We build three-phase motor drives for industry. Each output phase needs one half-bridge IGBT module: two switches in series, each with its antiparallel diode.

1. Volume is 100,000 modules a year. It is a mid-priced product: cost matters, but field failures cost us more.
2. Each switch is rated 1200 V and 450 A continuous, with 900 A for 1 ms.
3. It mounts on our heat sink with four M6 screws on 93 x 48 mm, 12 mm washers, 3 to 6 N·m. The bay is 108 x 62 mm.
4. The sink keeps the module's underside at 80 °C or less for losses up to 900 W. Chips must stay below 150 °C.
5. Three busbars bolt on with M6 screws, 28 mm apart on the long centreline, at 30.5 mm above the sink. Screws enter up to 10 mm, at 2.5 to 5 N·m. A busbar may pull up or sideways with 100 N, and a fitter may lean on the top with 250 N.
6. Gate and emitter leads end in insulated push-on receptacles for 2.8 x 0.5 mm tabs (IEC 61210), 6.5 x 4 mm outside. They need 7 mm of free blade and up to 60 N to push on.
7. Outside the housing, neighbouring power terminals need 11 mm through air and 20 mm along the surface. Live parts to sink must hold 2.5 kV for a minute.
8. It works in a dry, closed cabinet, with many load cycles a day for ten years and no service inside. Plastics must be V-0.
9. Mass is 350 g at most.
10. We have presses, moulding, machining, cold forming, plating, furnaces, vacuum soldering, wire bonding and potting, but no etching line. Suppliers cover semiconductors, ceramics, castings, extrusions, fasteners and chemicals.

# The design

The brief sets three problems against each other: getting nearly 800 W out through the bottom, getting 450 A out through the top, and keeping 1200 V apart in between. I start with the heat. With dies that drop about 1.75 V, a conducting switch loses 450 A x 1.75 V = 790 W. The mechanical loads follow from the screws: 6 N·m on an M6 gives about 6 / (0.2 x 0.006) = 5000 N at each corner.

**Three small half-bridges instead of one large one**

Each switch is three 150 A IGBT dies, 12 x 12 mm, with three 150 A diodes, 8 x 9 mm. They could all sit on one ceramic of about 73 x 56 mm. Its corners would lie 46 mm from its middle, against 30 mm for a 24 x 56 mm ceramic, and the strain in the solder grows with that distance. I take three ceramics, each for a complete half-bridge, and test the insulation of each before it is committed to a plate.

The ceramic is 0.38 mm alumina. Each IGBT passes 263 W, so the drop through it is at most 263 x 0.38 / (0.024 x 144) = 29 K. Aluminium nitride would cut this to a few kelvin at a premium price that the 80 °C case doesn't call for. I estimate 0.06 K/W from junctions to case, or 47 K in all.

Without an etching line, I blank the copper islands from 0.3 mm foil and braze them in a graphite nest onto ceramic metallised in the same pattern. Loose foils need generous gaps, so islands stand 1 mm apart and 1 mm in from the ceramic's edge.

The narrowest load path on the ceramic is the 3 mm strip where the bond wires land: 3 x 0.3 = 0.9 mm² for 150 A. That is 167 A/mm², far beyond busbar practice, and it works only because the strip is cooled through the ceramic along its whole length: 0.19 W/mm² through 0.38 mm of alumina is 3 K. Eight 0.5 mm aluminium wires serve each IGBT and seven each diode.

**The plate and the mass limit**

The plate is 106.4 x 61.4 x 2.4 mm copper and weighs about 135 g, well over a third of the allowance. Aluminium would save some 94 g. It also spreads heat less well, and its expansion is further from alumina's, which the solder would pay for at every load cycle. I keep copper, but hold it thin: a 5 mm plate would add 146 g, and even 3 mm would take the module to 373 g, over its limit. The 2.4 mm plate saves 34 g against that, of which some 5 g return as gel, legs, walls and bushes fill the height: 373 - 34 + 5 = 344 g. Soldering draws a thinner plate further hollow, about (3 / 2.4)² = 1.56 times as far. The 0.25 mm of bow that I would give a 3 mm plate therefore becomes 0.25 x 1.56 = 0.4 mm. That bow, the chips' temperature and the bushes' seats are to be tested. The plate is blanked, rolled 0.4 mm convex so that the corner screws press its middle onto the sink, countersunk and nickel plated. A bought 0.1 mm phase-change film fills what is left.

**Clamping without squeezing plastic**

If the screws bore on the housing's ears, a 12 mm washer would put 5000 N on about 81 mm², or 62 MPa, on hot plastic that creeps. So each ear has a steel bush that carries the load to the plate: 5000 / 40 mm² = 124 MPa in its body. It is also a hollow rivet, flared into the plate's countersink, so it holds the frame and earths the plate. Its seat on the copper is 27 mm² at 185 MPa, close to half-hard copper's yield of about 200 MPa. Soldering may soften it, so the seat isn't shown to hold; if it sinks, the bush needs a wider body.

**Getting 450 A to the top**

One way is to mould the terminals into the housing and wire them to the islands. At eight wires for 150 A that adds 72 heavy bonds. I prefer terminals soldered directly to the ceramics, with one foot on each. Each is a 1.5 mm copper stamping with three feet, U-bent legs, a flat bar and an upright. The three bars lie above one another with 1.3 mm between them, plus and minus adjacent so that their opposed currents keep the loop small. The uprights stand side by side in one plane. A leg has 9 mm² for its 150 A. The outer two terminals must send 300 A one way along the bar, so a lip widens them there; the middle one divides its current left and right and needs none.

The feet must be spared most of the busbars' forces. Each upright is therefore bonded in a 6 mm deep sleeve in the lid, with shoulders just under the roof. Its lug is then folded over a bought M6 nut in a hexagonal pocket. Tightening draws the nut up against the lug, so again no plastic is clamped. The lug's hole is 6.4 x 7.2 mm to absorb scatter in the fold. A 100 N pull at the screw bends the lug's root with 100 x 8.5 / 5.25 = 162 MPa, below half-hard copper's 200 MPa.

**Housing and insulation**

Frame and lid are separate mouldings in PBT-GF30 V0. A one-piece cap would hide the solder joints between control leads and tabs; an open frame lets us solder them and pour gel under vacuum. The gel stands 18 mm above the sink and covers the top bar by 1.15 mm. Air above it lets it swell, and a notch between the towers vents that air.

Lugs 14 mm wide at 28 mm pitch leave 14 mm of air. Flat plastic between them would give only 14 mm of creepage, so the lid has three blocks with grooves 5.2 mm deep, and the surface path becomes nearly 24 mm.

The four brass tabs are moulded into two towers, in wells that take the receptacles. Above the gel, the plus upright passes only 5 mm from the upper switch's tabs. A barrier under the lid dips 1.2 mm into the gel there and makes the way round 10.7 mm.

The three emitters of each switch are linked by sense tracks, which would invite load current. A 1 Ω resistor in each sense path keeps it out.

**Order of assembly**

Braze the ceramics; solder chips, ceramics and plate under vacuum; bond the wires. Nest the three terminals in a jig and solder all nine feet to the islands at once. Solder the control leads to their tracks, glue on the frame with silicone and solder the leads to the tabs. Fit and flare the bushes, then pour the gel. Lower the lid over the upright lugs with epoxy in its seam and sleeves, and cure gel and epoxy together. Drop in the nuts, fold the lugs, test, and apply the film.

**Check against the brief**

1. Volume: not shown. Every formed piece has dies or a mould, but 110 bonds a module make 11 million a year, for which bonders must be planned. Cost: not costed, and to be before release.
2. Ratings: three 150 A, 1200 V dies in each switch give 450 A if they share it evenly and stay cool enough. That and the 900 A pulse are to be tested. The lugs' heating at 450 / (14 x 1.5) = 21 A/mm² is still to be worked out.
3. Mounting: met on size. 106.4 x 61.4 mm in the 108 x 62 mm bay, 93 x 48 mm holes, and 6.5 mm from screw centre to wall for the washer's 6 mm. The 6 N·m hangs on the bushes' seats.
4. Heat: to be tested. Conduction takes 790 W, which leaves 110 W for switching. At the full 900 W my estimate of 0.06 K/W gives 80 + 54 = 134 °C. If the 80 °C is meant below the film, its drop comes on top and must be worked out.
5. Busbars: 28 mm pitch, 30.5 mm height and 10 mm screw entry are met, with 0.5 mm left under the tip. I estimate up to 7 MPa in the feet's solder from 100 N and 12 MPa from 250 N; these, and 5 N·m on the nuts' pockets, are to be tested.
6. Tabs: met on size, with 7.5 mm of blade and 7 x 10.4 mm wells for two receptacles. The blade should buckle near 140 N, against a 60 N push.
7. Insulation: 14 mm against 11 and nearly 24 mm against 20, met. 2.5 kV is to be tested; the ceramic's bare rim gives 2.4 mm of creepage, under gel.
8. V-0: open until a PBT grade is chosen that is rated so at the 0.8 mm left behind the end wall's flutes. Ten years of cycling is to be tested.
9. Mass: 344 g by the sum with the 2.4 mm plate, but not yet sure. That leaves only 6 g for the undrawn adhesives and the plate's tolerance, 3 g per 0.05 mm; both must be counted, and the module is to be weighed.

Other trade-offs remain. Inside, above the gel, neighbouring uprights are 9.5 mm apart in air. The module is vented, not hermetic. The bars' inductance differs from ceramic to ceramic, so the driver's gate resistor must limit how fast the current rises. The bare lugs rely on the cabinet for guarding.

design.py (build123d, millimetres) builds the pieces and their assembly, and ends with product, the parts list, where each made piece names the folder of its shop programs. Its other words: joins: how the copies of a body hold; order: each copy with the way it comes from, and how far; stands: false if it is held, hung or bolted down; mounted: what a wall, door or bench holds; set: formed after fitting; part_of: the larger machine; in_place: wound, tied or threaded where it sits; yearly: how many are made in a year; spec: the ratings, loads, sizes and flows of such a product; tools: tool points with their payload; harnesses: wires and cables with their ends, holds and runs, cut to length.

FILE: design.py
"""Half-bridge IGBT module, 1200 V 450 A: three 150 A half-bridges in parallel in a 62 mm housing."""
from functools import cache
from math import copysign, cos, radians, tan

from build123d import *


# Base: 62 mm module, for four M6 screws
PLATE_L, PLATE_W, PLATE_T, PLATE_R = 106.4, 61.4, 2.4, 6
BOW_L, BOW_R = 72, 2560  # the cooling face is made 0.4 convex between the screws, more than soldering draws it hollow
HOLE_X, HOLE_Y, M6_HOLE = 93, 48, 6.4
FILM_L, FILM_W, FILM_T, FILM_CLEAR = 104, 59, 0.1, 14  # thermal layer, and the bare circle round each screw
PLATE_TOP = FILM_T + PLATE_T
BUSH_SEAT, SINK_D = 7.6, 9.6  # hole in the plate, and its countersink in the cooling face
BUSH_D, SPIGOT_D, SPIGOT_L, EAR_HOLE = 9.6, 7.5, 2, 10  # the ear's play takes up the moulding's scatter
FLANGE_D, FLANGE_T = 11, 0.6
CORNERS = [(i * HOLE_X / 2, j * HOLE_Y / 2) for i in (-1, 1) for j in (-1, 1)]

# Frame, open at the top; all heights count from the heat sink
FRAME_L, FRAME_W, DRAFT = 105.8, 60.8, 1
SKIRT_TOP = 3.1  # the walls are drafted from here up, and stand on a plain skirt
WALL, THIN_WALL, INNER_DRAFT = 2, 1.5, 3  # the walls thicken toward the lid's seat
EAR_TOP, DECK_TOP, TOWER_TOP = 5.7, 23, 26
DECK_END = FRAME_L / 2 - (DECK_TOP - SKIRT_TOP) * tan(radians(DRAFT))
RECESS_R, CORNER_R, EDGE_R = 6.5, 1.5, 0.5
TOWER_X, TOWER_Y = 42.8, 3.5
WELL_L, WELL_W = 7, 10.4  # for two insulated receptacles
FLUTE_Y, FLUTE_W, FLUTE_H, FLUTE_DEPTH = 10.5, 2.5, 5.5, 0.25
MARK_X, MARK_Z, MARK_D, MARK_PIP, MARK_DEPTH = 35, 7.7, 3.4, 1.2, 0.5
RIM_W, BEAD_H = 0.9, 0.5  # the rim is stepped back inside for the sealing bead, to this height above the skirt
SEAT_INSET, SEAT_END, PLAY = 1.4, 42.5, 0.2  # the lid's seat
VENT_L, VENT_W = 5, 0.5  # an unglued notch between the towers, which also clears the stub of the lid's gate

# Lid: the deck and its three blocks
PITCH, BLOCK_L, BLOCK_W, BLOCK_R, BLOCK_TOP, GROOVE_Z = 28, 22, 29, 0.8, 29, 23.8
PLINTH_L, LID_Z, ROOF_Z = 2 * PITCH + BLOCK_L, DECK_TOP - WALL, BLOCK_TOP - WALL
BLOCKS = [(x, 0) for x in (-PITCH, 0, PITCH)]
NUT_AF, NUT_H, NUT_D = 10, 5.2, 6  # ISO 4032 M6
NUT_PLAY = 0.35
POCKET_AF, POCKET_Z = NUT_AF + NUT_PLAY, BLOCK_TOP - NUT_H - NUT_PLAY
SCREW_WELL_D, SCREW_WELL_Z, SCREW_WELL_FLOOR = 7, 20, 1  # for a screw that enters 10
RIB_W, RIB_L, RIB_H, RIB_PITCH, ROOT_R = 1.2, 54, 2.5, 4.6, 0.4
BARRIER_X, BARRIER_L, BARRIER_H = 40, 32, 4.2
GLUE_GAP, SLOT_PLAY, FUNNEL = 0.2, 0.5, 0.7  # a sleeve's room on the faces and at the edges of its upright, and its lead-in

# Power terminals: three flat bars above one another, the DC pair adjacent, each on three U-bent legs
BAR_T, BEND_R, BEND_K, CUT_R = 1.5, 1.2, 0.38, 0.75
LUG_W, LUG_END, LUG_R, UPRIGHT_Y = 14, 7.5, 1.5, -8.5
LUG_SLOT = 0.8  # the hole is this much oblong, for the scatter of the fold
SHOULDER_W, SHOULDER_Z = 18.5, ROOF_Z - GLUE_GAP  # the upright is wider than its lug, and bears under the block's roof
LIP_L, LIP_TOP = 17.2, 17  # a lip from the upright widens the bar where it carries two substrates' current
FOOT_W, FOOT_L, FOOT_X, LEG_Y, BAR_Z, BAR_PITCH = 6, 5.5, 7.7, 4.35, 10.5, 2.8
BAR_NEAR, BAR_FAR, BAR_END = -5.75, 1.6, 1.5
MID_R = BEND_R + BAR_T / 2
FOLD_R = BAR_T  # the lug is folded after plating, which a tighter radius would craze
FOLD_MID_R = FOLD_R + BAR_T / 2
UPRIGHT_HOLE_Z = BLOCK_TOP - FOLD_R + radians(90) * (FOLD_R + BEND_K * BAR_T) - UPRIGHT_Y - FOLD_MID_R  # the lug's hole before folding
UPRIGHT_TOP = UPRIGHT_HOLE_Z + LUG_END
TERMINALS = {  # x of the lug, x of the foot on its substrate, z of the bar
    "Output": (-PITCH, -FOOT_X, BAR_Z),
    "Plus": (PITCH, FOOT_X, BAR_Z + BAR_PITCH),
    "Minus": (0, 0, BAR_Z + 2 * BAR_PITCH)}

# Control tabs: IEC 61210 push-on, 2.8 x 0.5
TAB_W, TAB_T, TAB_L, TAB_HOLE, TAB_TIP, TAB_R = 2.8, 0.5, 7.5, 1.3, 1, 0.25
BEVEL_L, BEVEL = 0.7, 10
TAB_X, TAB_TOP, GATE_TAB_Y, SENSE_TAB_Y = 47.7, 31, 14, 8
SHANK_W, FLAG_X, TAIL_W, EYE_X, EYE_Z = 4, 42.3, 3.2, 40.5, 14.5  # the tail brings the solder eye out from under the tower
TAB_HOLES = ((0, -1.6, TAB_HOLE), (0, -8.75, 2), (EYE_X - TAB_X, EYE_Z - TAB_TOP, TAB_HOLE))  # from the tip, and diameter: detent; key for the plastic and solder eye

# Substrates: copper bonded to both faces of alumina
CERAMIC_L, CERAMIC_W, CERAMIC_T, SUBSTRATE_PITCH = 24, 56, 0.38, 24.5
FOIL_T, FOIL_R, GAP, SOLDER_T = 0.3, 0.4, 1, 0.2
PAD_IN, PAD_OUT, NECK_W, LAND_W, TRACK_W = 9, 22, 5, 3, 1.5
IGBT, DIODE, RESISTOR, CHIP_T = (12, 12), (8, 9), (1.3, 1.3), 0.2  # chips with their solder
IGBT_X, DIODE_X, RESISTOR_X = 4.5, -6.5, 7.3
FOIL_L, FOIL_W = CERAMIC_L - 2 * GAP, CERAMIC_W - 2 * GAP
CHIP_Y, LAND_OUT, GATE_Y = (PAD_IN + PAD_OUT) / 2, PAD_IN - GAP, PAD_OUT + GAP + TRACK_W / 2
LAND_IN, SIDE_X, NECK_X, SENSE_Y = LAND_OUT - LAND_W, FOIL_L / 2, FOIL_L / 2 - NECK_W, GATE_Y + TRACK_W + GAP
SOLE_X, SOLE_Y = (FOOT_X + GAP) / 2, LAND_IN - GAP  # inner corner of an outer foot's pad
ISLAND_TOP = PLATE_TOP + SOLDER_T + CERAMIC_T + 2 * FOIL_T
SOLE_Z = ISLAND_TOP + BAR_T / 2
SUBSTRATE_XS = (-SUBSTRATE_PITCH, 0, SUBSTRATE_PITCH)
ISLANDS = {
    "Plus": [(-SIDE_X, -PAD_OUT), (SIDE_X, -PAD_OUT), (SIDE_X, SOLE_Y), (SOLE_X, SOLE_Y), (SOLE_X, -SOLE_Y),
             (NECK_X, -SOLE_Y), (NECK_X, -PAD_IN), (-SIDE_X, -PAD_IN)],
    "Output": [(SIDE_X, PAD_OUT), (-SIDE_X, PAD_OUT), (-SIDE_X, -LAND_OUT), (NECK_X - GAP, -LAND_OUT), (NECK_X - GAP, -LAND_IN),
               (-SOLE_X, -LAND_IN), (-SOLE_X, SOLE_Y), (-NECK_X, SOLE_Y), (-NECK_X, PAD_IN), (SIDE_X, PAD_IN)],
    "Minus": [(GAP - NECK_X, LAND_OUT), (GAP - NECK_X, LAND_IN), (GAP - SOLE_X, LAND_IN), (GAP - SOLE_X, -SOLE_Y),
              (SOLE_X - GAP, -SOLE_Y), (SOLE_X - GAP, LAND_IN), (SIDE_X, LAND_IN), (SIDE_X, LAND_OUT)]}

# Bond wires: diameter, span between the feet's middles, fall from first foot to second, radius of the crest.
# Every foot keeps 1 or more from its die's edge, clear of the guard rings.
POWER_BOND = (0.5, 9.6, CHIP_T, 3)
SIGNAL_BOND = (0.3, 4.2, CHIP_T, 1)  # from the gate pad, in the middle of the die's outer side
SENSE_BOND = (0.3, 7.5, 0, 1.5)  # from the emitter to its resistor
LINK_BOND = (0.3, 5.6, 0, 1.5)
IGBT_BONDS, DIODE_BONDS, BOND_PITCH, BOND_RISE, BOND_SKEW, BOND_SINK = 8, 7, 0.9, 40, 20, 0.03

# Control leads and gel
BREAKOUTS = {"fork": (8, 23, 11.4), "split": (28, 19, 13)}  # where each pair begins and ends
TRACK_TAIL, PAIR_L, TAB_TAILS = 12, 22, (15, 18)
GEL_TOP = 18  # covers bonds, bars and solder eyes, with air above it

# Places. The upper switch lies on each substrate's near half; the lower is the same, turned half round.
SUBSTRATES = [Pos(x, 0, ISLAND_TOP) for x in SUBSTRATE_XS]
SWITCHES = [place * Rot(Z=turn) for place in SUBSTRATES for turn in (0, 180)]
PATTERNS = [place * Pos(Z=-FOIL_T) for place in SUBSTRATES]
CERAMICS = [place * Pos(Z=-CERAMIC_T) for place in PATTERNS]
BACK_FOILS = [place * Pos(Z=-FOIL_T) for place in CERAMICS]
PREFORMS = [place * Pos(Z=-SOLDER_T) for place in BACK_FOILS]
TRACKS = [place * Pos(0, -y, -FOIL_T) for place in SWITCHES for y in (GATE_Y, SENSE_Y)]
IGBTS = [place * Pos(IGBT_X, -CHIP_Y) for place in SWITCHES]
DIODES = [place * Pos(DIODE_X, -CHIP_Y) for place in SWITCHES]
RESISTORS = [place * Pos(RESISTOR_X, -SENSE_Y) for place in SWITCHES]
POWER_BONDS = [chip * Pos((k - (count - 1) / 2) * BOND_PITCH, CHIP_Y - LAND_IN - LAND_W / 2 - POWER_BOND[1] * cos(radians(skew))) * Rot(Z=skew)
               for igbt, diode in zip(IGBTS, DIODES)
               for chip, count, skew in ((igbt, IGBT_BONDS, BOND_SKEW), (diode, DIODE_BONDS, 0)) for k in range(count)]
SIGNAL_BONDS = [place * Pos(IGBT_X, SIGNAL_BOND[1] - GATE_Y) * Rot(Z=180) for place in SWITCHES]
SENSE_BONDS = [place * Pos(Z=CHIP_T) for place in RESISTORS]
LEADS = [(side * track, side * tab) for side in (-1, 1) for track, tab in ((GATE_Y, GATE_TAB_Y), (SENSE_Y, SENSE_TAB_Y))]
LINK_BONDS = [place * Pos((SUBSTRATE_PITCH - LINK_BOND[1]) / 2, y) * Rot(Z=-90) for place in SUBSTRATES[:2] for y, _ in LEADS]
BUSHES = [Pos(x, y, PLATE_TOP) for x, y in CORNERS]
TABS = [Pos(TAB_X, y, TAB_TOP) for _, y in LEADS]


def downward(z):
    return Plane((0, 0, z), x_dir=(1, 0, 0), z_dir=(0, 0, -1))


def make_baseplate():
    with BuildPart() as plate:  # drawn as mounted, with its bow pulled flat by the screws
        with BuildSketch():
            RectangleRounded(PLATE_L, PLATE_W, PLATE_R)
        extrude(amount=PLATE_T)
        with Locations(downward(0)), Locations(CORNERS):
            CounterSinkHole(BUSH_SEAT / 2, SINK_D / 2, counter_sink_angle=90)
    return plate.part


def bush(spigot):
    """A flange over the ear, a body that passes the screw's load to the plate, and a spigot of the given outline."""
    ear = EAR_TOP - PLATE_TOP
    with BuildPart() as sleeve:
        with BuildSketch(Plane.XZ):
            Polygon(*spigot, (SPIGOT_D / 2, 0), (BUSH_D / 2, 0), (BUSH_D / 2, ear), (FLANGE_D / 2, ear),
                    (FLANGE_D / 2, ear + FLANGE_T), (M6_HOLE / 2, ear + FLANGE_T), align=None)
        revolve()
    return sleeve.part


def make_bush():
    throat = (SINK_D - SPIGOT_D) / 2 - PLATE_T  # the spigot is flared into the countersink, and ends short of the cooling face
    flare = SPIGOT_L + throat
    return bush([(M6_HOLE / 2, throat), (M6_HOLE / 2 + flare, -SPIGOT_L), (SPIGOT_D / 2 + flare, -SPIGOT_L), (SPIGOT_D / 2, throat)])


def tab_corners():
    """Outline from the tip, as (x, z, radius): blade, shank in the well's floor, flag under it, and the tail with the eye."""
    flag, end, ceiling, low = FLAG_X - TAB_X, EYE_X - TAIL_W / 2 - TAB_X, LID_Z - TAB_TOP, EYE_Z - TAIL_W / 2 - TAB_TOP
    below = [(-TAB_W / 2, -TAB_L), (-SHANK_W / 2, -TAB_L), (-SHANK_W / 2, ceiling), (flag, ceiling), (flag, low + TAIL_W),
             (end, low + TAIL_W), (end, low), (SHANK_W / 2, low), (SHANK_W / 2, -TAB_L), (TAB_W / 2, -TAB_L)]
    return [(TAB_W / 2, 0, TAB_TIP), (-TAB_W / 2, 0, TAB_TIP), *[(x, z, TAB_R) for x, z in below]]


def make_control_tab(holes=TAB_HOLES):
    with BuildPart() as tab:
        with BuildSketch(Plane.XZ) as blank:
            Polygon(*[corner[:2] for corner in tab_corners()], align=None)
            fillet(blank.vertices().filter_by(lambda v: v.Y < -TAB_TIP), TAB_R)
            fillet(blank.vertices().group_by(Axis.Y)[-1], TAB_TIP)
            for x, z, size in holes:
                with Locations((x, z)):
                    Circle(size / 2, mode=Mode.SUBTRACT)
        extrude(amount=TAB_T / 2, both=True)
        for side in (-1, 1):  # lead-in on both faces
            split(bisect_by=Plane((0, side * TAB_T / 2, -BEVEL_L), z_dir=(0, side, tan(radians(BEVEL)))), keep=Keep.BOTTOM)
    return tab.part


def frame_plan(inset):
    """The outline with its four corner recesses, set in by inset."""
    with BuildSketch() as plan:
        Rectangle(FRAME_L - 2 * inset, FRAME_W - 2 * inset)
        size = 2 * (3 * RECESS_R + inset)
        with GridLocations(HOLE_X + 4 * RECESS_R, HOLE_Y + 4 * RECESS_R, 2, 2):
            RectangleRounded(size, size, RECESS_R + inset, mode=Mode.SUBTRACT)
        ends, sides = plan.vertices().group_by(Axis.X), plan.vertices().group_by(Axis.Y)
        fillet(ends[0] + ends[-1] + sides[0] + sides[-1], CORNER_R)
    return plan.sketch


def frame_body(inset, top, angle):
    with BuildPart() as body:
        extrude(Pos(Z=SKIRT_TOP) * frame_plan(inset), top - SKIRT_TOP)
        draft(body.faces().sort_by(Axis.Z)[1:-1], Plane.XY.offset(SKIRT_TOP), angle)
    return body.part


def frame_room():
    with BuildPart() as room:
        add(frame_body(THIN_WALL, LID_Z, INNER_DRAFT))
        add(frame_body(RIM_W, SKIRT_TOP + BEAD_H, DRAFT))
    return room.part


def deck(play):
    """The lid's plate, or without play its seat in the frame."""
    with BuildPart() as plate:
        extrude(Pos(Z=LID_Z) * frame_plan(SEAT_INSET + play), WALL)
        split(bisect_by=Plane.YZ.offset(SEAT_END - play), keep=Keep.BOTTOM)
    return plate.part


def make_frame(inserts=True):
    with BuildPart() as frame:
        # two towers, flush with the end wall and the corner recesses
        with BuildSketch(Plane.XY.offset(DECK_TOP)):
            with Locations((FRAME_L / 2, 0)), GridLocations(0, FRAME_W, 1, 2):
                RectangleRounded(FRAME_L - 2 * TOWER_X, FRAME_W - 2 * TOWER_Y, BLOCK_R)
        extrude(amount=TOWER_TOP - DECK_TOP, taper=DRAFT)
        with Locations((0, 0, DECK_TOP / 2)):
            Box(PLATE_L, PLATE_W, DECK_TOP)
        add(frame_body(0, TOWER_TOP, DRAFT), mode=Mode.INTERSECT)
        *_, rim, towers = frame.edges().filter_by(Plane.XY).group_by(Axis.Z)
        fillet(towers + rim.filter_by(lambda e: e.center().X < TOWER_X - EDGE_R), EDGE_R)
        # corner ears
        with BuildSketch(Plane.XY.offset(SKIRT_TOP)):
            RectangleRounded(FRAME_L, FRAME_W, PLATE_R)
        extrude(amount=EAR_TOP - SKIRT_TOP, taper=DRAFT)
        with Locations(BUSHES):
            Hole(EAR_HOLE / 2)
        add([frame_room(), deck(0)], mode=Mode.SUBTRACT)
        # vent at the end of the lid's seat
        with BuildSketch(Plane.XY.offset(LID_Z)), Locations((SEAT_END, 0)):
            Rectangle(2 * VENT_W, VENT_L)
        extrude(amount=WALL, mode=Mode.SUBTRACT)
        # wells round the tabs
        with BuildSketch(downward(TOWER_TOP)):
            with Locations((TAB_X, 0)), GridLocations(0, GATE_TAB_Y + SENSE_TAB_Y, 1, 2):
                RectangleRounded(WELL_L, WELL_W, EDGE_R)
        extrude(amount=TOWER_TOP - TAB_TOP + TAB_L, taper=DRAFT, mode=Mode.SUBTRACT)
        # flutes that rib the other end wall
        with BuildSketch(downward(DECK_TOP)):
            with Locations((-DECK_END, 0)), GridLocations(0, 2 * FLUTE_Y, 1, 2):
                Rectangle(2 * FLUTE_DEPTH, FLUTE_W)
        extrude(amount=FLUTE_H, taper=DRAFT, mode=Mode.SUBTRACT)
        # ring-shaped dimple in the near wall
        with BuildSketch(Plane.XZ.offset(FRAME_W / 2)):
            with Locations((MARK_X, MARK_Z)):
                Circle(MARK_D / 2)
                Circle(MARK_PIP / 2, mode=Mode.SUBTRACT)
        extrude(amount=-MARK_DEPTH, mode=Mode.SUBTRACT)
        # skirt, down to the plate
        extrude(frame.faces().group_by(Axis.Z)[0], SKIRT_TOP - PLATE_TOP)
        if inserts:
            tab = make_control_tab()
            add([place * tab for place in TABS], mode=Mode.SUBTRACT)
    return frame.part


def lid_hollows():
    with BuildPart() as hollows:  # each block is cored from below, round the nut's boss, the sleeve and their ribs
        with BuildSketch(Plane.XY.offset(LID_Z)), Locations(BLOCKS):
            RectangleRounded(BLOCK_L - 2 * WALL, BLOCK_W - 2 * THIN_WALL, BLOCK_R)
            RegularPolygon(POCKET_AF / 2 + WALL, 6, major_radius=False, mode=Mode.SUBTRACT)
            Rectangle(BLOCK_L, RIB_W, mode=Mode.SUBTRACT)
            with GridLocations(SHOULDER_W / 3, 0, 2, 1):
                Rectangle(RIB_W, BLOCK_W, mode=Mode.SUBTRACT)
            with Locations((0, UPRIGHT_Y)):
                Rectangle(BLOCK_L, BAR_T + 2 * (GLUE_GAP + THIN_WALL), mode=Mode.SUBTRACT)
        extrude(amount=ROOF_Z - LID_Z, taper=DRAFT)
        fillet(hollows.edges().group_by(Axis.Z)[-1], ROOT_R)
        # sleeves, in which the uprights are bonded up to their shoulders
        with BuildSketch(downward(ROOF_Z)), Locations(BLOCKS), Locations((0, -UPRIGHT_Y)):
            Rectangle(SHOULDER_W + 2 * SLOT_PLAY, BAR_T + 2 * GLUE_GAP)
        sleeves = extrude(amount=ROOF_Z - LID_Z - FUNNEL, taper=-DRAFT)
        extrude(sleeves.faces().group_by(Axis.Z)[0], FUNNEL, taper=-40)
    return hollows.part


def make_lid():
    with BuildPart() as lid:
        with BuildSketch(Plane.XY.offset(DECK_TOP)), Locations(BLOCKS):
            RectangleRounded(BLOCK_L, BLOCK_W, BLOCK_R)
        extrude(amount=BLOCK_TOP - DECK_TOP, taper=DRAFT)
        fillet(lid.edges().group_by(Axis.Z)[-1], EDGE_R)
        with BuildSketch(Plane.XY.offset(DECK_TOP)):
            RectangleRounded(PLINTH_L, BLOCK_W, BLOCK_R)
        extrude(amount=GROOVE_Z - DECK_TOP, taper=DRAFT)
        add(deck(PLAY))
        add(lid_hollows(), mode=Mode.SUBTRACT)
        # ribs under the grooves carry a busbar's pull to the side walls
        with BuildSketch(downward(LID_Z)), GridLocations(PITCH, 0, 2, 1), GridLocations(RIB_PITCH, 0, 2, 1):
            Rectangle(RIB_W, RIB_L)
        extrude(amount=RIB_H, taper=DRAFT)
        # a creepage barrier dips into the gel between the plus terminal and the control tabs
        with BuildSketch(downward(LID_Z)), Locations((BARRIER_X, 0)):
            Rectangle(RIB_W, BARRIER_L)
        extrude(amount=BARRIER_H, taper=DRAFT)
        # nut pockets over blind wells for the screws' tips
        with BuildSketch(downward(LID_Z)), Locations(BLOCKS):
            Circle(SCREW_WELL_D / 2 + THIN_WALL)
        extrude(amount=LID_Z - SCREW_WELL_Z + SCREW_WELL_FLOOR, taper=DRAFT)
        with BuildSketch(downward(BLOCK_TOP)), Locations(BLOCKS):
            RegularPolygon(POCKET_AF / 2, 6, major_radius=False)
        extrude(amount=BLOCK_TOP - POCKET_Z, taper=DRAFT, mode=Mode.SUBTRACT)
        with BuildSketch(downward(POCKET_Z)), Locations(BLOCKS):
            Circle(SCREW_WELL_D / 2)
        extrude(amount=POCKET_Z - SCREW_WELL_Z, taper=DRAFT, mode=Mode.SUBTRACT)
        fillet(lid.edges().filter_by(Plane.XY).filter_by(lambda e: e.center().Z < SCREW_WELL_Z + ROOT_R), ROOT_R)
        # slots for the lugs, each with a round edge to fold over
        with BuildSketch(Plane.XY.offset(ROOF_Z)), Locations(BLOCKS), Locations((0, UPRIGHT_Y)):
            Rectangle(LUG_W + 2 * SLOT_PLAY, BAR_T + 2 * GLUE_GAP)
        extrude(amount=WALL, mode=Mode.SUBTRACT)
        fillet(lid.edges().group_by(Axis.Z)[-1].filter_by(Axis.X).filter_by_position(Axis.Y, UPRIGHT_Y, UPRIGHT_Y + BAR_T), FOLD_R - GLUE_GAP)
    return lid.part


def make_nut():
    with BuildPart() as nut:
        Cylinder(NUT_AF / 2 / cos(radians(30)), NUT_H, align=(Align.CENTER, Align.CENTER, Align.MIN))
        chamfer(nut.edges().filter_by(GeomType.CIRCLE), NUT_D / 10)
        with BuildSketch():
            RegularPolygon(NUT_AF / 2, 6, major_radius=False)
            Circle(NUT_D / 2, mode=Mode.SUBTRACT)
        extrude(amount=NUT_H, mode=Mode.INTERSECT)
    return nut.part


def bar_ends(lug_x, foot_x):
    reach = SUBSTRATE_PITCH + FOOT_W / 2
    return min(lug_x - SHOULDER_W / 2, foot_x - reach) - BAR_END, max(lug_x + SHOULDER_W / 2, foot_x + reach) + BAR_END


def upright_corners(lug_x):
    """Outline (x, z) of an upright before folding: the lip of an outer terminal, two shoulders and the lug."""
    sides = []
    for side in (-1, 1):
        lip = [(LIP_L, LIP_TOP), (SHOULDER_W / 2, LIP_TOP)] if side * lug_x < 0 else []
        half = [*lip, (SHOULDER_W / 2, SHOULDER_Z), (LUG_W / 2, SHOULDER_Z), (LUG_W / 2, UPRIGHT_TOP)]
        sides.append([(lug_x + side * x, z) for x, z in half])
    return sides[0] + sides[1][::-1]


@cache
def terminal(name, folded=True):
    """Three feet whose U bends take up expansion, a flat bar, an upright, and the lug that is folded over its nut."""
    lug_x, foot_x, bar_z = TERMINALS[name]
    left, right = bar_ends(lug_x, foot_x)
    corners, feet = upright_corners(lug_x), [x + foot_x for x in SUBSTRATE_XS]
    start, end, lug_z = corners[0][0], corners[-1][0], BLOCK_TOP + BAR_T / 2
    lug = [(UPRIGHT_Y, lug_z), (LUG_END, lug_z)] if folded else [(UPRIGHT_Y, UPRIGHT_TOP)]
    radii = [MID_R] * 3 + ([FOLD_MID_R] if folded else [])
    with BuildPart() as strip:
        with BuildSketch(Plane.YZ):
            with BuildLine():
                FilletPolyline((LEG_Y - MID_R - FOOT_L, SOLE_Z), (LEG_Y, SOLE_Z), (LEG_Y, bar_z), (UPRIGHT_Y, bar_z), *lug, radius=radii)
            trace(line_width=BAR_T)
        extrude(amount=PLATE_L / 2, both=True)
        # seen from the front: feet and upright
        with BuildSketch(Plane.XZ) as front:
            Polygon((end, bar_z), *corners[::-1], (start, bar_z), align=None)
            fillet(front.vertices().filter_by(lambda v: bar_z + MID_R < v.Y < BLOCK_TOP), CUT_R)
            with Locations((0, bar_z)):
                Rectangle(PLATE_L, 2 * BAR_T)
            with Locations([(x, bar_z / 2) for x in feet]):
                Rectangle(FOOT_W, bar_z)
        extrude(amount=PLATE_W / 2, both=True, mode=Mode.INTERSECT)
        # seen from above: the scrap round the bar
        with BuildSketch(Plane.XY.offset(bar_z)) as scrap:
            Rectangle(PLATE_L, PLATE_W)
            with Locations((left, BAR_NEAR)):
                Rectangle(right - left, BAR_FAR - BAR_NEAR, align=Align.MIN, mode=Mode.SUBTRACT)
            with Locations((end, 0)):
                Rectangle(end - start, CHIP_Y, align=Align.MAX, mode=Mode.SUBTRACT)
            with Locations([(x, CHIP_Y / 2) for x in feet]):
                Rectangle(FOOT_W, CHIP_Y, mode=Mode.SUBTRACT)
            fillet(scrap.vertices().filter_by(lambda v: left + CUT_R < v.X < right - CUT_R), CUT_R)
        extrude(amount=MID_R, both=True, mode=Mode.SUBTRACT)
        fillet(strip.edges().filter_by(Axis.Z).group_by(Axis.Z)[0], CUT_R)
        fillet(strip.edges().filter_by(Axis.Z if folded else Axis.Y).group_by(Axis.Z)[-1], LUG_R)
        with BuildSketch(Pos(lug_x, 0, lug_z) if folded else Pos(lug_x, UPRIGHT_Y, UPRIGHT_HOLE_Z) * Rot(X=90)):
            SlotCenterToCenter(LUG_SLOT, M6_HOLE, rotation=90)
        extrude(amount=BAR_T, both=True, mode=Mode.SUBTRACT)
    return strip.part


def make_output_terminal():
    return terminal("Output")


def make_minus_terminal():
    return terminal("Minus")


def make_plus_terminal():
    return terminal("Plus")


def layer(length, width, thickness, radius=0):
    with BuildPart() as sheet:
        with BuildSketch() as plan:
            Rectangle(length, width)
            if radius:
                fillet(plan.vertices(), radius)
        extrude(amount=thickness)
    return sheet.part


def make_thermal_layer():
    with BuildPart() as film:
        add(layer(FILM_L, FILM_W, FILM_T, PLATE_R))
        with Locations(CORNERS):
            Hole(FILM_CLEAR / 2)
    return film.part


def make_solder_preform():
    return layer(FOIL_L, FOIL_W, SOLDER_T, FOIL_R)


def make_back_foil():
    return layer(FOIL_L, FOIL_W, FOIL_T, FOIL_R)


def make_ceramic():
    return layer(CERAMIC_L, CERAMIC_W, CERAMIC_T)


def make_control_track():
    return layer(FOIL_L, TRACK_W, FOIL_T, FOIL_R)


def make_igbt_chip():
    return layer(*IGBT, CHIP_T)


def make_diode_chip():
    return layer(*DIODE, CHIP_T)


def make_emitter_resistor():
    return layer(*RESISTOR, CHIP_T)  # keeps load current out of the sense tracks that link the three emitters


def island(name):
    with BuildPart() as foil:
        with BuildSketch() as plan:
            Polygon(*ISLANDS[name], align=None)
            fillet(plan.vertices(), FOIL_R)
        extrude(amount=FOIL_T)
    return foil.part


def make_plus_island():
    return island("Plus")


def make_output_island():
    return island("Output")


def make_minus_island():
    return island("Minus")


def bond_corners(d, span, fall):
    """Corners of a bond's centre line as (y, z): two flat feet, 3 d long, and a gable between them."""
    foot, slope = 3 * d, tan(radians(BOND_RISE))
    up = (span - foot - fall / slope) / 2
    low = d / 2 - BOND_SINK
    return [(-foot / 2, low + fall), (foot / 2, low + fall), (foot / 2 + up, low + fall + up * slope),
            (span - foot / 2, low), (span + foot / 2, low)]


def bond(d, span, fall, crest):
    with BuildPart() as wire:  # the wedge bonder feeds it from the spool, welds, loops, welds and cuts it
        with BuildLine(Plane.YZ):
            FilletPolyline(corners := bond_corners(d, span, fall), radius=(2 * d, crest, 2 * d))
        with BuildSketch(Plane((0, *corners[0]), x_dir=(0, 0, 1), z_dir=(0, 1, 0))):
            Circle(d / 2)
        sweep()
    return wire.part


def make_power_bond():
    return bond(*POWER_BOND)


def make_signal_bond():
    return bond(*SIGNAL_BOND)


def make_sense_bond():
    return bond(*SENSE_BOND)


def make_link_bond():
    return bond(*LINK_BOND)


def make_gel():
    drowned = [(make_solder_preform(), PREFORMS), (make_back_foil(), BACK_FOILS), (make_ceramic(), CERAMICS),
               *[(island(name), PATTERNS) for name in ISLANDS], (make_control_track(), TRACKS),
               (make_igbt_chip(), IGBTS), (make_diode_chip(), DIODES), (make_emitter_resistor(), RESISTORS),
               (make_link_bond(), LINK_BONDS), (make_signal_bond(), SIGNAL_BONDS), (make_sense_bond(), SENSE_BONDS),
               (make_power_bond(), POWER_BONDS), (make_control_tab(), TABS), (make_lid(), [Location()])]
    with BuildPart() as gel:  # no room is drawn for the control leads
        add(frame_body(THIN_WALL, GEL_TOP, INNER_DRAFT))
        extrude(gel.faces().group_by(Axis.Z)[0], SKIRT_TOP - PLATE_TOP)
        add([terminal(name) for name in TERMINALS], mode=Mode.SUBTRACT)
        for piece, places in drowned:
            with Locations(places):
                add(piece, mode=Mode.SUBTRACT)
    return gel.part


if __name__ == "__main__":
    preform, back_foil, ceramic, track = make_solder_preform(), make_back_foil(), make_ceramic(), make_control_track()
    plus_island, output_island, minus_island = make_plus_island(), make_output_island(), make_minus_island()
    power_bond, signal_bond, sense_bond, link_bond = make_power_bond(), make_signal_bond(), make_sense_bond(), make_link_bond()
    igbt, diode, resistor = make_igbt_chip(), make_diode_chip(), make_emitter_resistor()
    tab, sleeve, nut = make_control_tab(), make_bush(), make_nut()
    assembly = Compound(children=[
        Location((0, 0, FILM_T)) * make_baseplate(),  # Baseplate-1
        Location() * make_thermal_layer(),  # Thermal layer-1
        *[place * preform for place in PREFORMS],  # Solder preform
        *[place * back_foil for place in BACK_FOILS],  # Back foil
        *[place * ceramic for place in CERAMICS],  # Ceramic
        *[place * plus_island for place in PATTERNS],  # Plus island
        *[place * output_island for place in PATTERNS],  # Output island
        *[place * minus_island for place in PATTERNS],  # Minus island
        *[place * track for place in TRACKS],  # Control track
        *[place * igbt for place in IGBTS],  # IGBT chip
        *[place * diode for place in DIODES],  # Diode chip
        *[place * resistor for place in RESISTORS],  # Emitter resistor
        *[place * power_bond for place in POWER_BONDS],  # Power bond
        *[place * signal_bond for place in SIGNAL_BONDS],  # Signal bond
        *[place * sense_bond for place in SENSE_BONDS],  # Sense bond
        *[place * link_bond for place in LINK_BONDS],  # Link bond
        Location() * make_output_terminal(),  # Output terminal-1
        Location() * make_minus_terminal(),  # Minus terminal-1
        Location() * make_plus_terminal(),  # Plus terminal-1
        Location() * make_frame(),  # Frame-1
        *[place * tab for place in TABS],  # Control tab
        *[place * sleeve for place in BUSHES],  # Bush
        Location() * make_gel(),  # Gel-1
        Location() * make_lid(),  # Lid-1
        *[Location((x, y, POCKET_Z)) * nut for x, y in BLOCKS],  # Nut
    ])


def copies(piece, count, first=1):
    return [f"{piece}-{n}" for n in range(first, first + count)]


def from_above(*names, travel=10):
    return {"put": list(names), "from": [0, 0, 1], "travel": travel}


def substrate_steps(n):
    """Laid up in a graphite nest, whose windows hold each foil in its place through the furnace."""
    return {"group": f"substrate {n}", "steps": [
        {"put": [f"Back foil-{n}"]}, from_above(f"Ceramic-{n}"),
        from_above(*[f"{name} island-{n}" for name in ISLANDS], *copies("Control track", 4, 4 * n - 3))]}


def substrate_joins(n):
    """Chips, feet and back foil are soft soldered; the bonds are ultrasonic wedge welds."""
    copper = [f"Back foil-{n}", *[f"{name} island-{n}" for name in ISLANDS], *copies("Control track", 4, 4 * n - 3)]
    joins = [[foil, f"Ceramic-{n}", "braze"] for foil in copper]
    joins += [[f"Solder preform-{n}", face, "solder"] for face in ("Baseplate-1", f"Back foil-{n}")]
    joins += [[f"{name} terminal-1", f"{name} island-{n}", "solder"] for name in ISLANDS]
    for s, under, landing in ((2 * n - 1, "Plus", "Output"), (2 * n, "Output", "Minus")):
        wires = copies("Power bond", IGBT_BONDS + DIODE_BONDS, (s - 1) * (IGBT_BONDS + DIODE_BONDS) + 1)
        igbt, resistor, gate, sense = f"IGBT chip-{s}", f"Emitter resistor-{s}", 2 * s - 1, 2 * s
        for chip, row in ((igbt, wires[:IGBT_BONDS]), (f"Diode chip-{s}", wires[IGBT_BONDS:])):
            joins.append([chip, f"{under} island-{n}", "solder"])
            joins += [[wire, end, "weld"] for wire in row for end in (chip, f"{landing} island-{n}")]
        joins.append([resistor, f"Control track-{sense}", "solder"])
        joins += [[f"Signal bond-{s}", end, "weld"] for end in (igbt, f"Control track-{gate}")]
        joins += [[f"Sense bond-{s}", end, "weld"] for end in (igbt, resistor)]
        if sense <= len(LINK_BONDS):
            joins += [[f"Link bond-{t}", f"Control track-{end}", "weld"] for t in (gate, sense) for end in (t, t + len(LEADS))]
    return joins


def control_leads(switch, gate, colours):
    """A twisted pair from the middle substrate's gate and sense tracks, over the bonds, to the eyes of their tabs."""
    side = copysign(1, LEADS[gate - 1][0])
    ends, runs, wires = {}, [{"via": ["fork", PAIR_L, "split"], "cover": "twisted"}], []
    for n, pin, colour, tail in zip((gate, gate + 1), ("gate", "emitter"), colours, TAB_TAILS):
        track_y, tab_y = LEADS[n - 1]
        ends[f"{pin} track"] = {"on": f"Control track-{n + len(LEADS)}", "by": "solder",
                                "at": [0, track_y, ISLAND_TOP], "out": [0, 0, 1]}
        ends[f"{pin} tab"] = {"on": f"Control tab-{n}", "by": "solder", "after": "@frame",
                              "at": [EYE_X, tab_y + side * TAB_T / 2, EYE_Z], "out": [-0.6, 0.8 * side, 0]}
        runs += [[f"{pin} track", TRACK_TAIL, "fork"], ["split", tail, f"{pin} tab"]]
        wires.append([f"{switch} {pin}", f"{pin} track.1", f"{pin} tab.1", f"AWG24 PTFE {colour}", 0.3])
    holds = {name: {"at": [x, side * y, z], "along": [1, 0, 0]} for name, (x, y, z) in BREAKOUTS.items()}
    return {"name": f"{switch} control", "after": "@terminals", "ends": ends, "holds": holds, "runs": runs, "wires": wires}


INSERTS = copies("Control tab", 4)
PLASTIC = {"material": "PBT-GF30 V0", "finish": "#e2e2dc plastic"}
PLATED = {"material": "copper ETP", "finish": "nickel"}  # half-hard strip
FOIL = {"material": "copper OFHC", "finish": "copper"}
WIRE = {"material": "aluminium 99.99 %", "finish": "aluminium"}
DIE = "silicon, aluminium-metallised top, nickel and silver plated back"

product = {
    "name": "Half-bridge IGBT module, 1200 V 450 A, 62 mm",
    "yearly": 100000,
    "part_of": "motor drive inverter",
    "stands": False,
    "mounted": ["Baseplate-1"],  # screwed to the heat sink, and earthed through bushes, screws and sink
    "pieces": {
        "Baseplate": {"folder": "baseplate", **PLATED},
        "Frame": {"folder": "frame", **PLASTIC},
        "Lid": {"folder": "lid", **PLASTIC},
        "Bush": {"folder": "bush", "set": True, "material": "cold-heading steel C10C", "finish": "nickel"},
        "Output terminal": {"folder": "output_terminal", "set": True, **PLATED},
        "Minus terminal": {"folder": "minus_terminal", "set": True, **PLATED},
        "Plus terminal": {"folder": "plus_terminal", "set": True, **PLATED},
        "Control tab": {"folder": "control_tab", "material": "brass C260", "finish": "tin"},
        "Ceramic": {"folder": "ceramic", "material": "ceramic Al2O3", "finish": "white ceramic"},
        "Back foil": {"folder": "back_foil", **FOIL},
        "Plus island": {"folder": "plus_island", **FOIL},
        "Output island": {"folder": "output_island", **FOIL},
        "Minus island": {"folder": "minus_island", **FOIL},
        "Control track": {"folder": "control_track", **FOIL},
        "Power bond": {"bought": "bonding wire 0.5, 13 mm off the spool", **WIRE, "grams": 0.007},
        "Signal bond": {"bought": "bonding wire 0.3, 6 mm off the spool", **WIRE, "grams": 0.001},
        "Sense bond": {"bought": "bonding wire 0.3, 10 mm off the spool", **WIRE, "grams": 0.002},
        "Link bond": {"bought": "bonding wire 0.3, 8 mm off the spool", **WIRE, "grams": 0.002},
        "Gel": {"folder": "gel", "material": "silicone gel", "finish": "clear"},
        "IGBT chip": {"bought": "trench field-stop IGBT die 1200 V 150 A with gate resistor, 12 x 12", "material": DIE, "finish": "dark grey", "grams": 0.1},
        "Diode chip": {"bought": "fast recovery diode die 1200 V 150 A, 8 x 9", "material": DIE, "finish": "grey", "grams": 0.05},
        "Emitter resistor": {"bought": "back-contact chip resistor 1 ohm, bondable, 1.3 x 1.3", "material": DIE, "finish": "grey", "grams": 0.001},
        "Solder preform": {"bought": "solder preform SnAg3.5, 22 x 54 x 0.2", "material": "tin-silver solder", "finish": "tin", "grams": 1.7},
        "Thermal layer": {"bought": "phase-change thermal interface film 104 x 59 x 0.1", "material": "phase-change compound", "finish": "grey", "grams": 1},
        "Nut": {"bought": "ISO4032 M6"}},
    "joins": [
        *[join for n in (1, 2, 3) for join in substrate_joins(n)],
        ["Frame-1", "Baseplate-1", "glue"],  # the bead of neutral-curing silicone adhesive that keeps the gel in is not drawn
        *[[name, "Baseplate-1", "stake"] for name in copies("Bush", 4)],  # hollow rivets through ear and plate
        *[["Frame-1", name, "overmould"] for name in INSERTS],
        ["Gel-1", "Frame-1", "glue"],  # it clings to all that it is cured on
        ["Lid-1", "Frame-1", "glue"],  # heat-curing epoxy paste, in the whole seam but for the vent, and in the sleeves
        *[[f"{name} terminal-1", "Lid-1", "glue"] for name in TERMINALS],
        ["Thermal layer-1", "Baseplate-1", "glue"]],
    "harnesses": [control_leads("Upper", 1, ("yellow", "red")), control_leads("Lower", 3, ("white", "blue"))],
    "order": [
        *[substrate_steps(n) for n in (1, 2, 3)],
        {"put": ["Baseplate-1"]},
        from_above(*copies("Solder preform", 3)),
        *[from_above(f"@substrate {n}") for n in (1, 2, 3)],
        from_above(*copies("IGBT chip", 6), *copies("Diode chip", 6), *copies("Emitter resistor", 6)),
        {"put": copies("Power bond", len(POWER_BONDS)), "in_place": "bonded"},
        {"put": copies("Signal bond", 6) + copies("Sense bond", 6) + copies("Link bond", len(LINK_BONDS)), "in_place": "bonded"},
        {"group": "terminals", "steps": [  # nested in the soldering jig, which pins the lugs by their holes and clamps them in one plane
            {"put": ["Output terminal-1"]},
            *[{"put": [f"{name} terminal-1"], "from": [0, 1, 0], "travel": 20} for name in ("Plus", "Minus")]]},
        from_above("@terminals", travel=30),
        {"group": "frame", "steps": [{"put": INSERTS}, from_above("Frame-1", travel=30)]},  # moulded round them
        from_above("@frame", travel=50),  # the leads are soldered to the tabs through its open top
        from_above(*copies("Bush", 4), travel=30),  # then flared from below
        {"put": ["Gel-1"], "in_place": "poured"},
        from_above("Lid-1", travel=30),  # while the gel is liquid; gel and epoxy cure together
        from_above(*copies("Nut", 3), travel=25),  # the lugs are folded over them once the sleeves have cured
        {"put": ["Thermal layer-1"], "from": [0, 0, -1], "travel": 10}],
    # The chips limit a short circuit to 1.8 kA, which the driver ends within 10 microseconds; the loss is that of conduction.
    "spec": {"size": [PLATE_L, PLATE_W, TAB_TOP], "grams": 344, "volts": 1200, "amps": 450, "ka": 1.8, "watts_lost": 790,
             "cooling": "baseplate on a heat sink", "ip": 0,
             "mates": [["Baseplate-1", "module 62"],
                       *[[f"{name} terminal-1", "lug M6"] for name in TERMINALS],
                       *[[name, "push-on tab 2.8 x 0.5"] for name in copies("Control tab", 4)]],
             "loads": [{"on": "Bush-1", "newtons": 5000, "way": [0, 0, -1], "at": [*CORNERS[0], EAR_TOP + FLANGE_T]},  # M6 at 6 N m
                       {"on": "Lid-1", "newtons": 250, "way": [0, 0, -1], "at": [0, 0, BLOCK_TOP]},  # leaning on the screwdriver
                       {"on": "Output terminal-1", "newtons": 100, "way": [0, 0, 1], "at": [-PITCH, 0, BLOCK_TOP + BAR_T]},  # a busbar's pull
                       {"on": "Control tab-1", "newtons": 60, "way": [0, 0, -1], "at": [TAB_X, -GATE_TAB_Y, TAB_TOP]}],
             "swap": {"pull": [0, 0, 1], "grip": "Frame-1", "release": "screws", "live": False, "tools": True}},
}
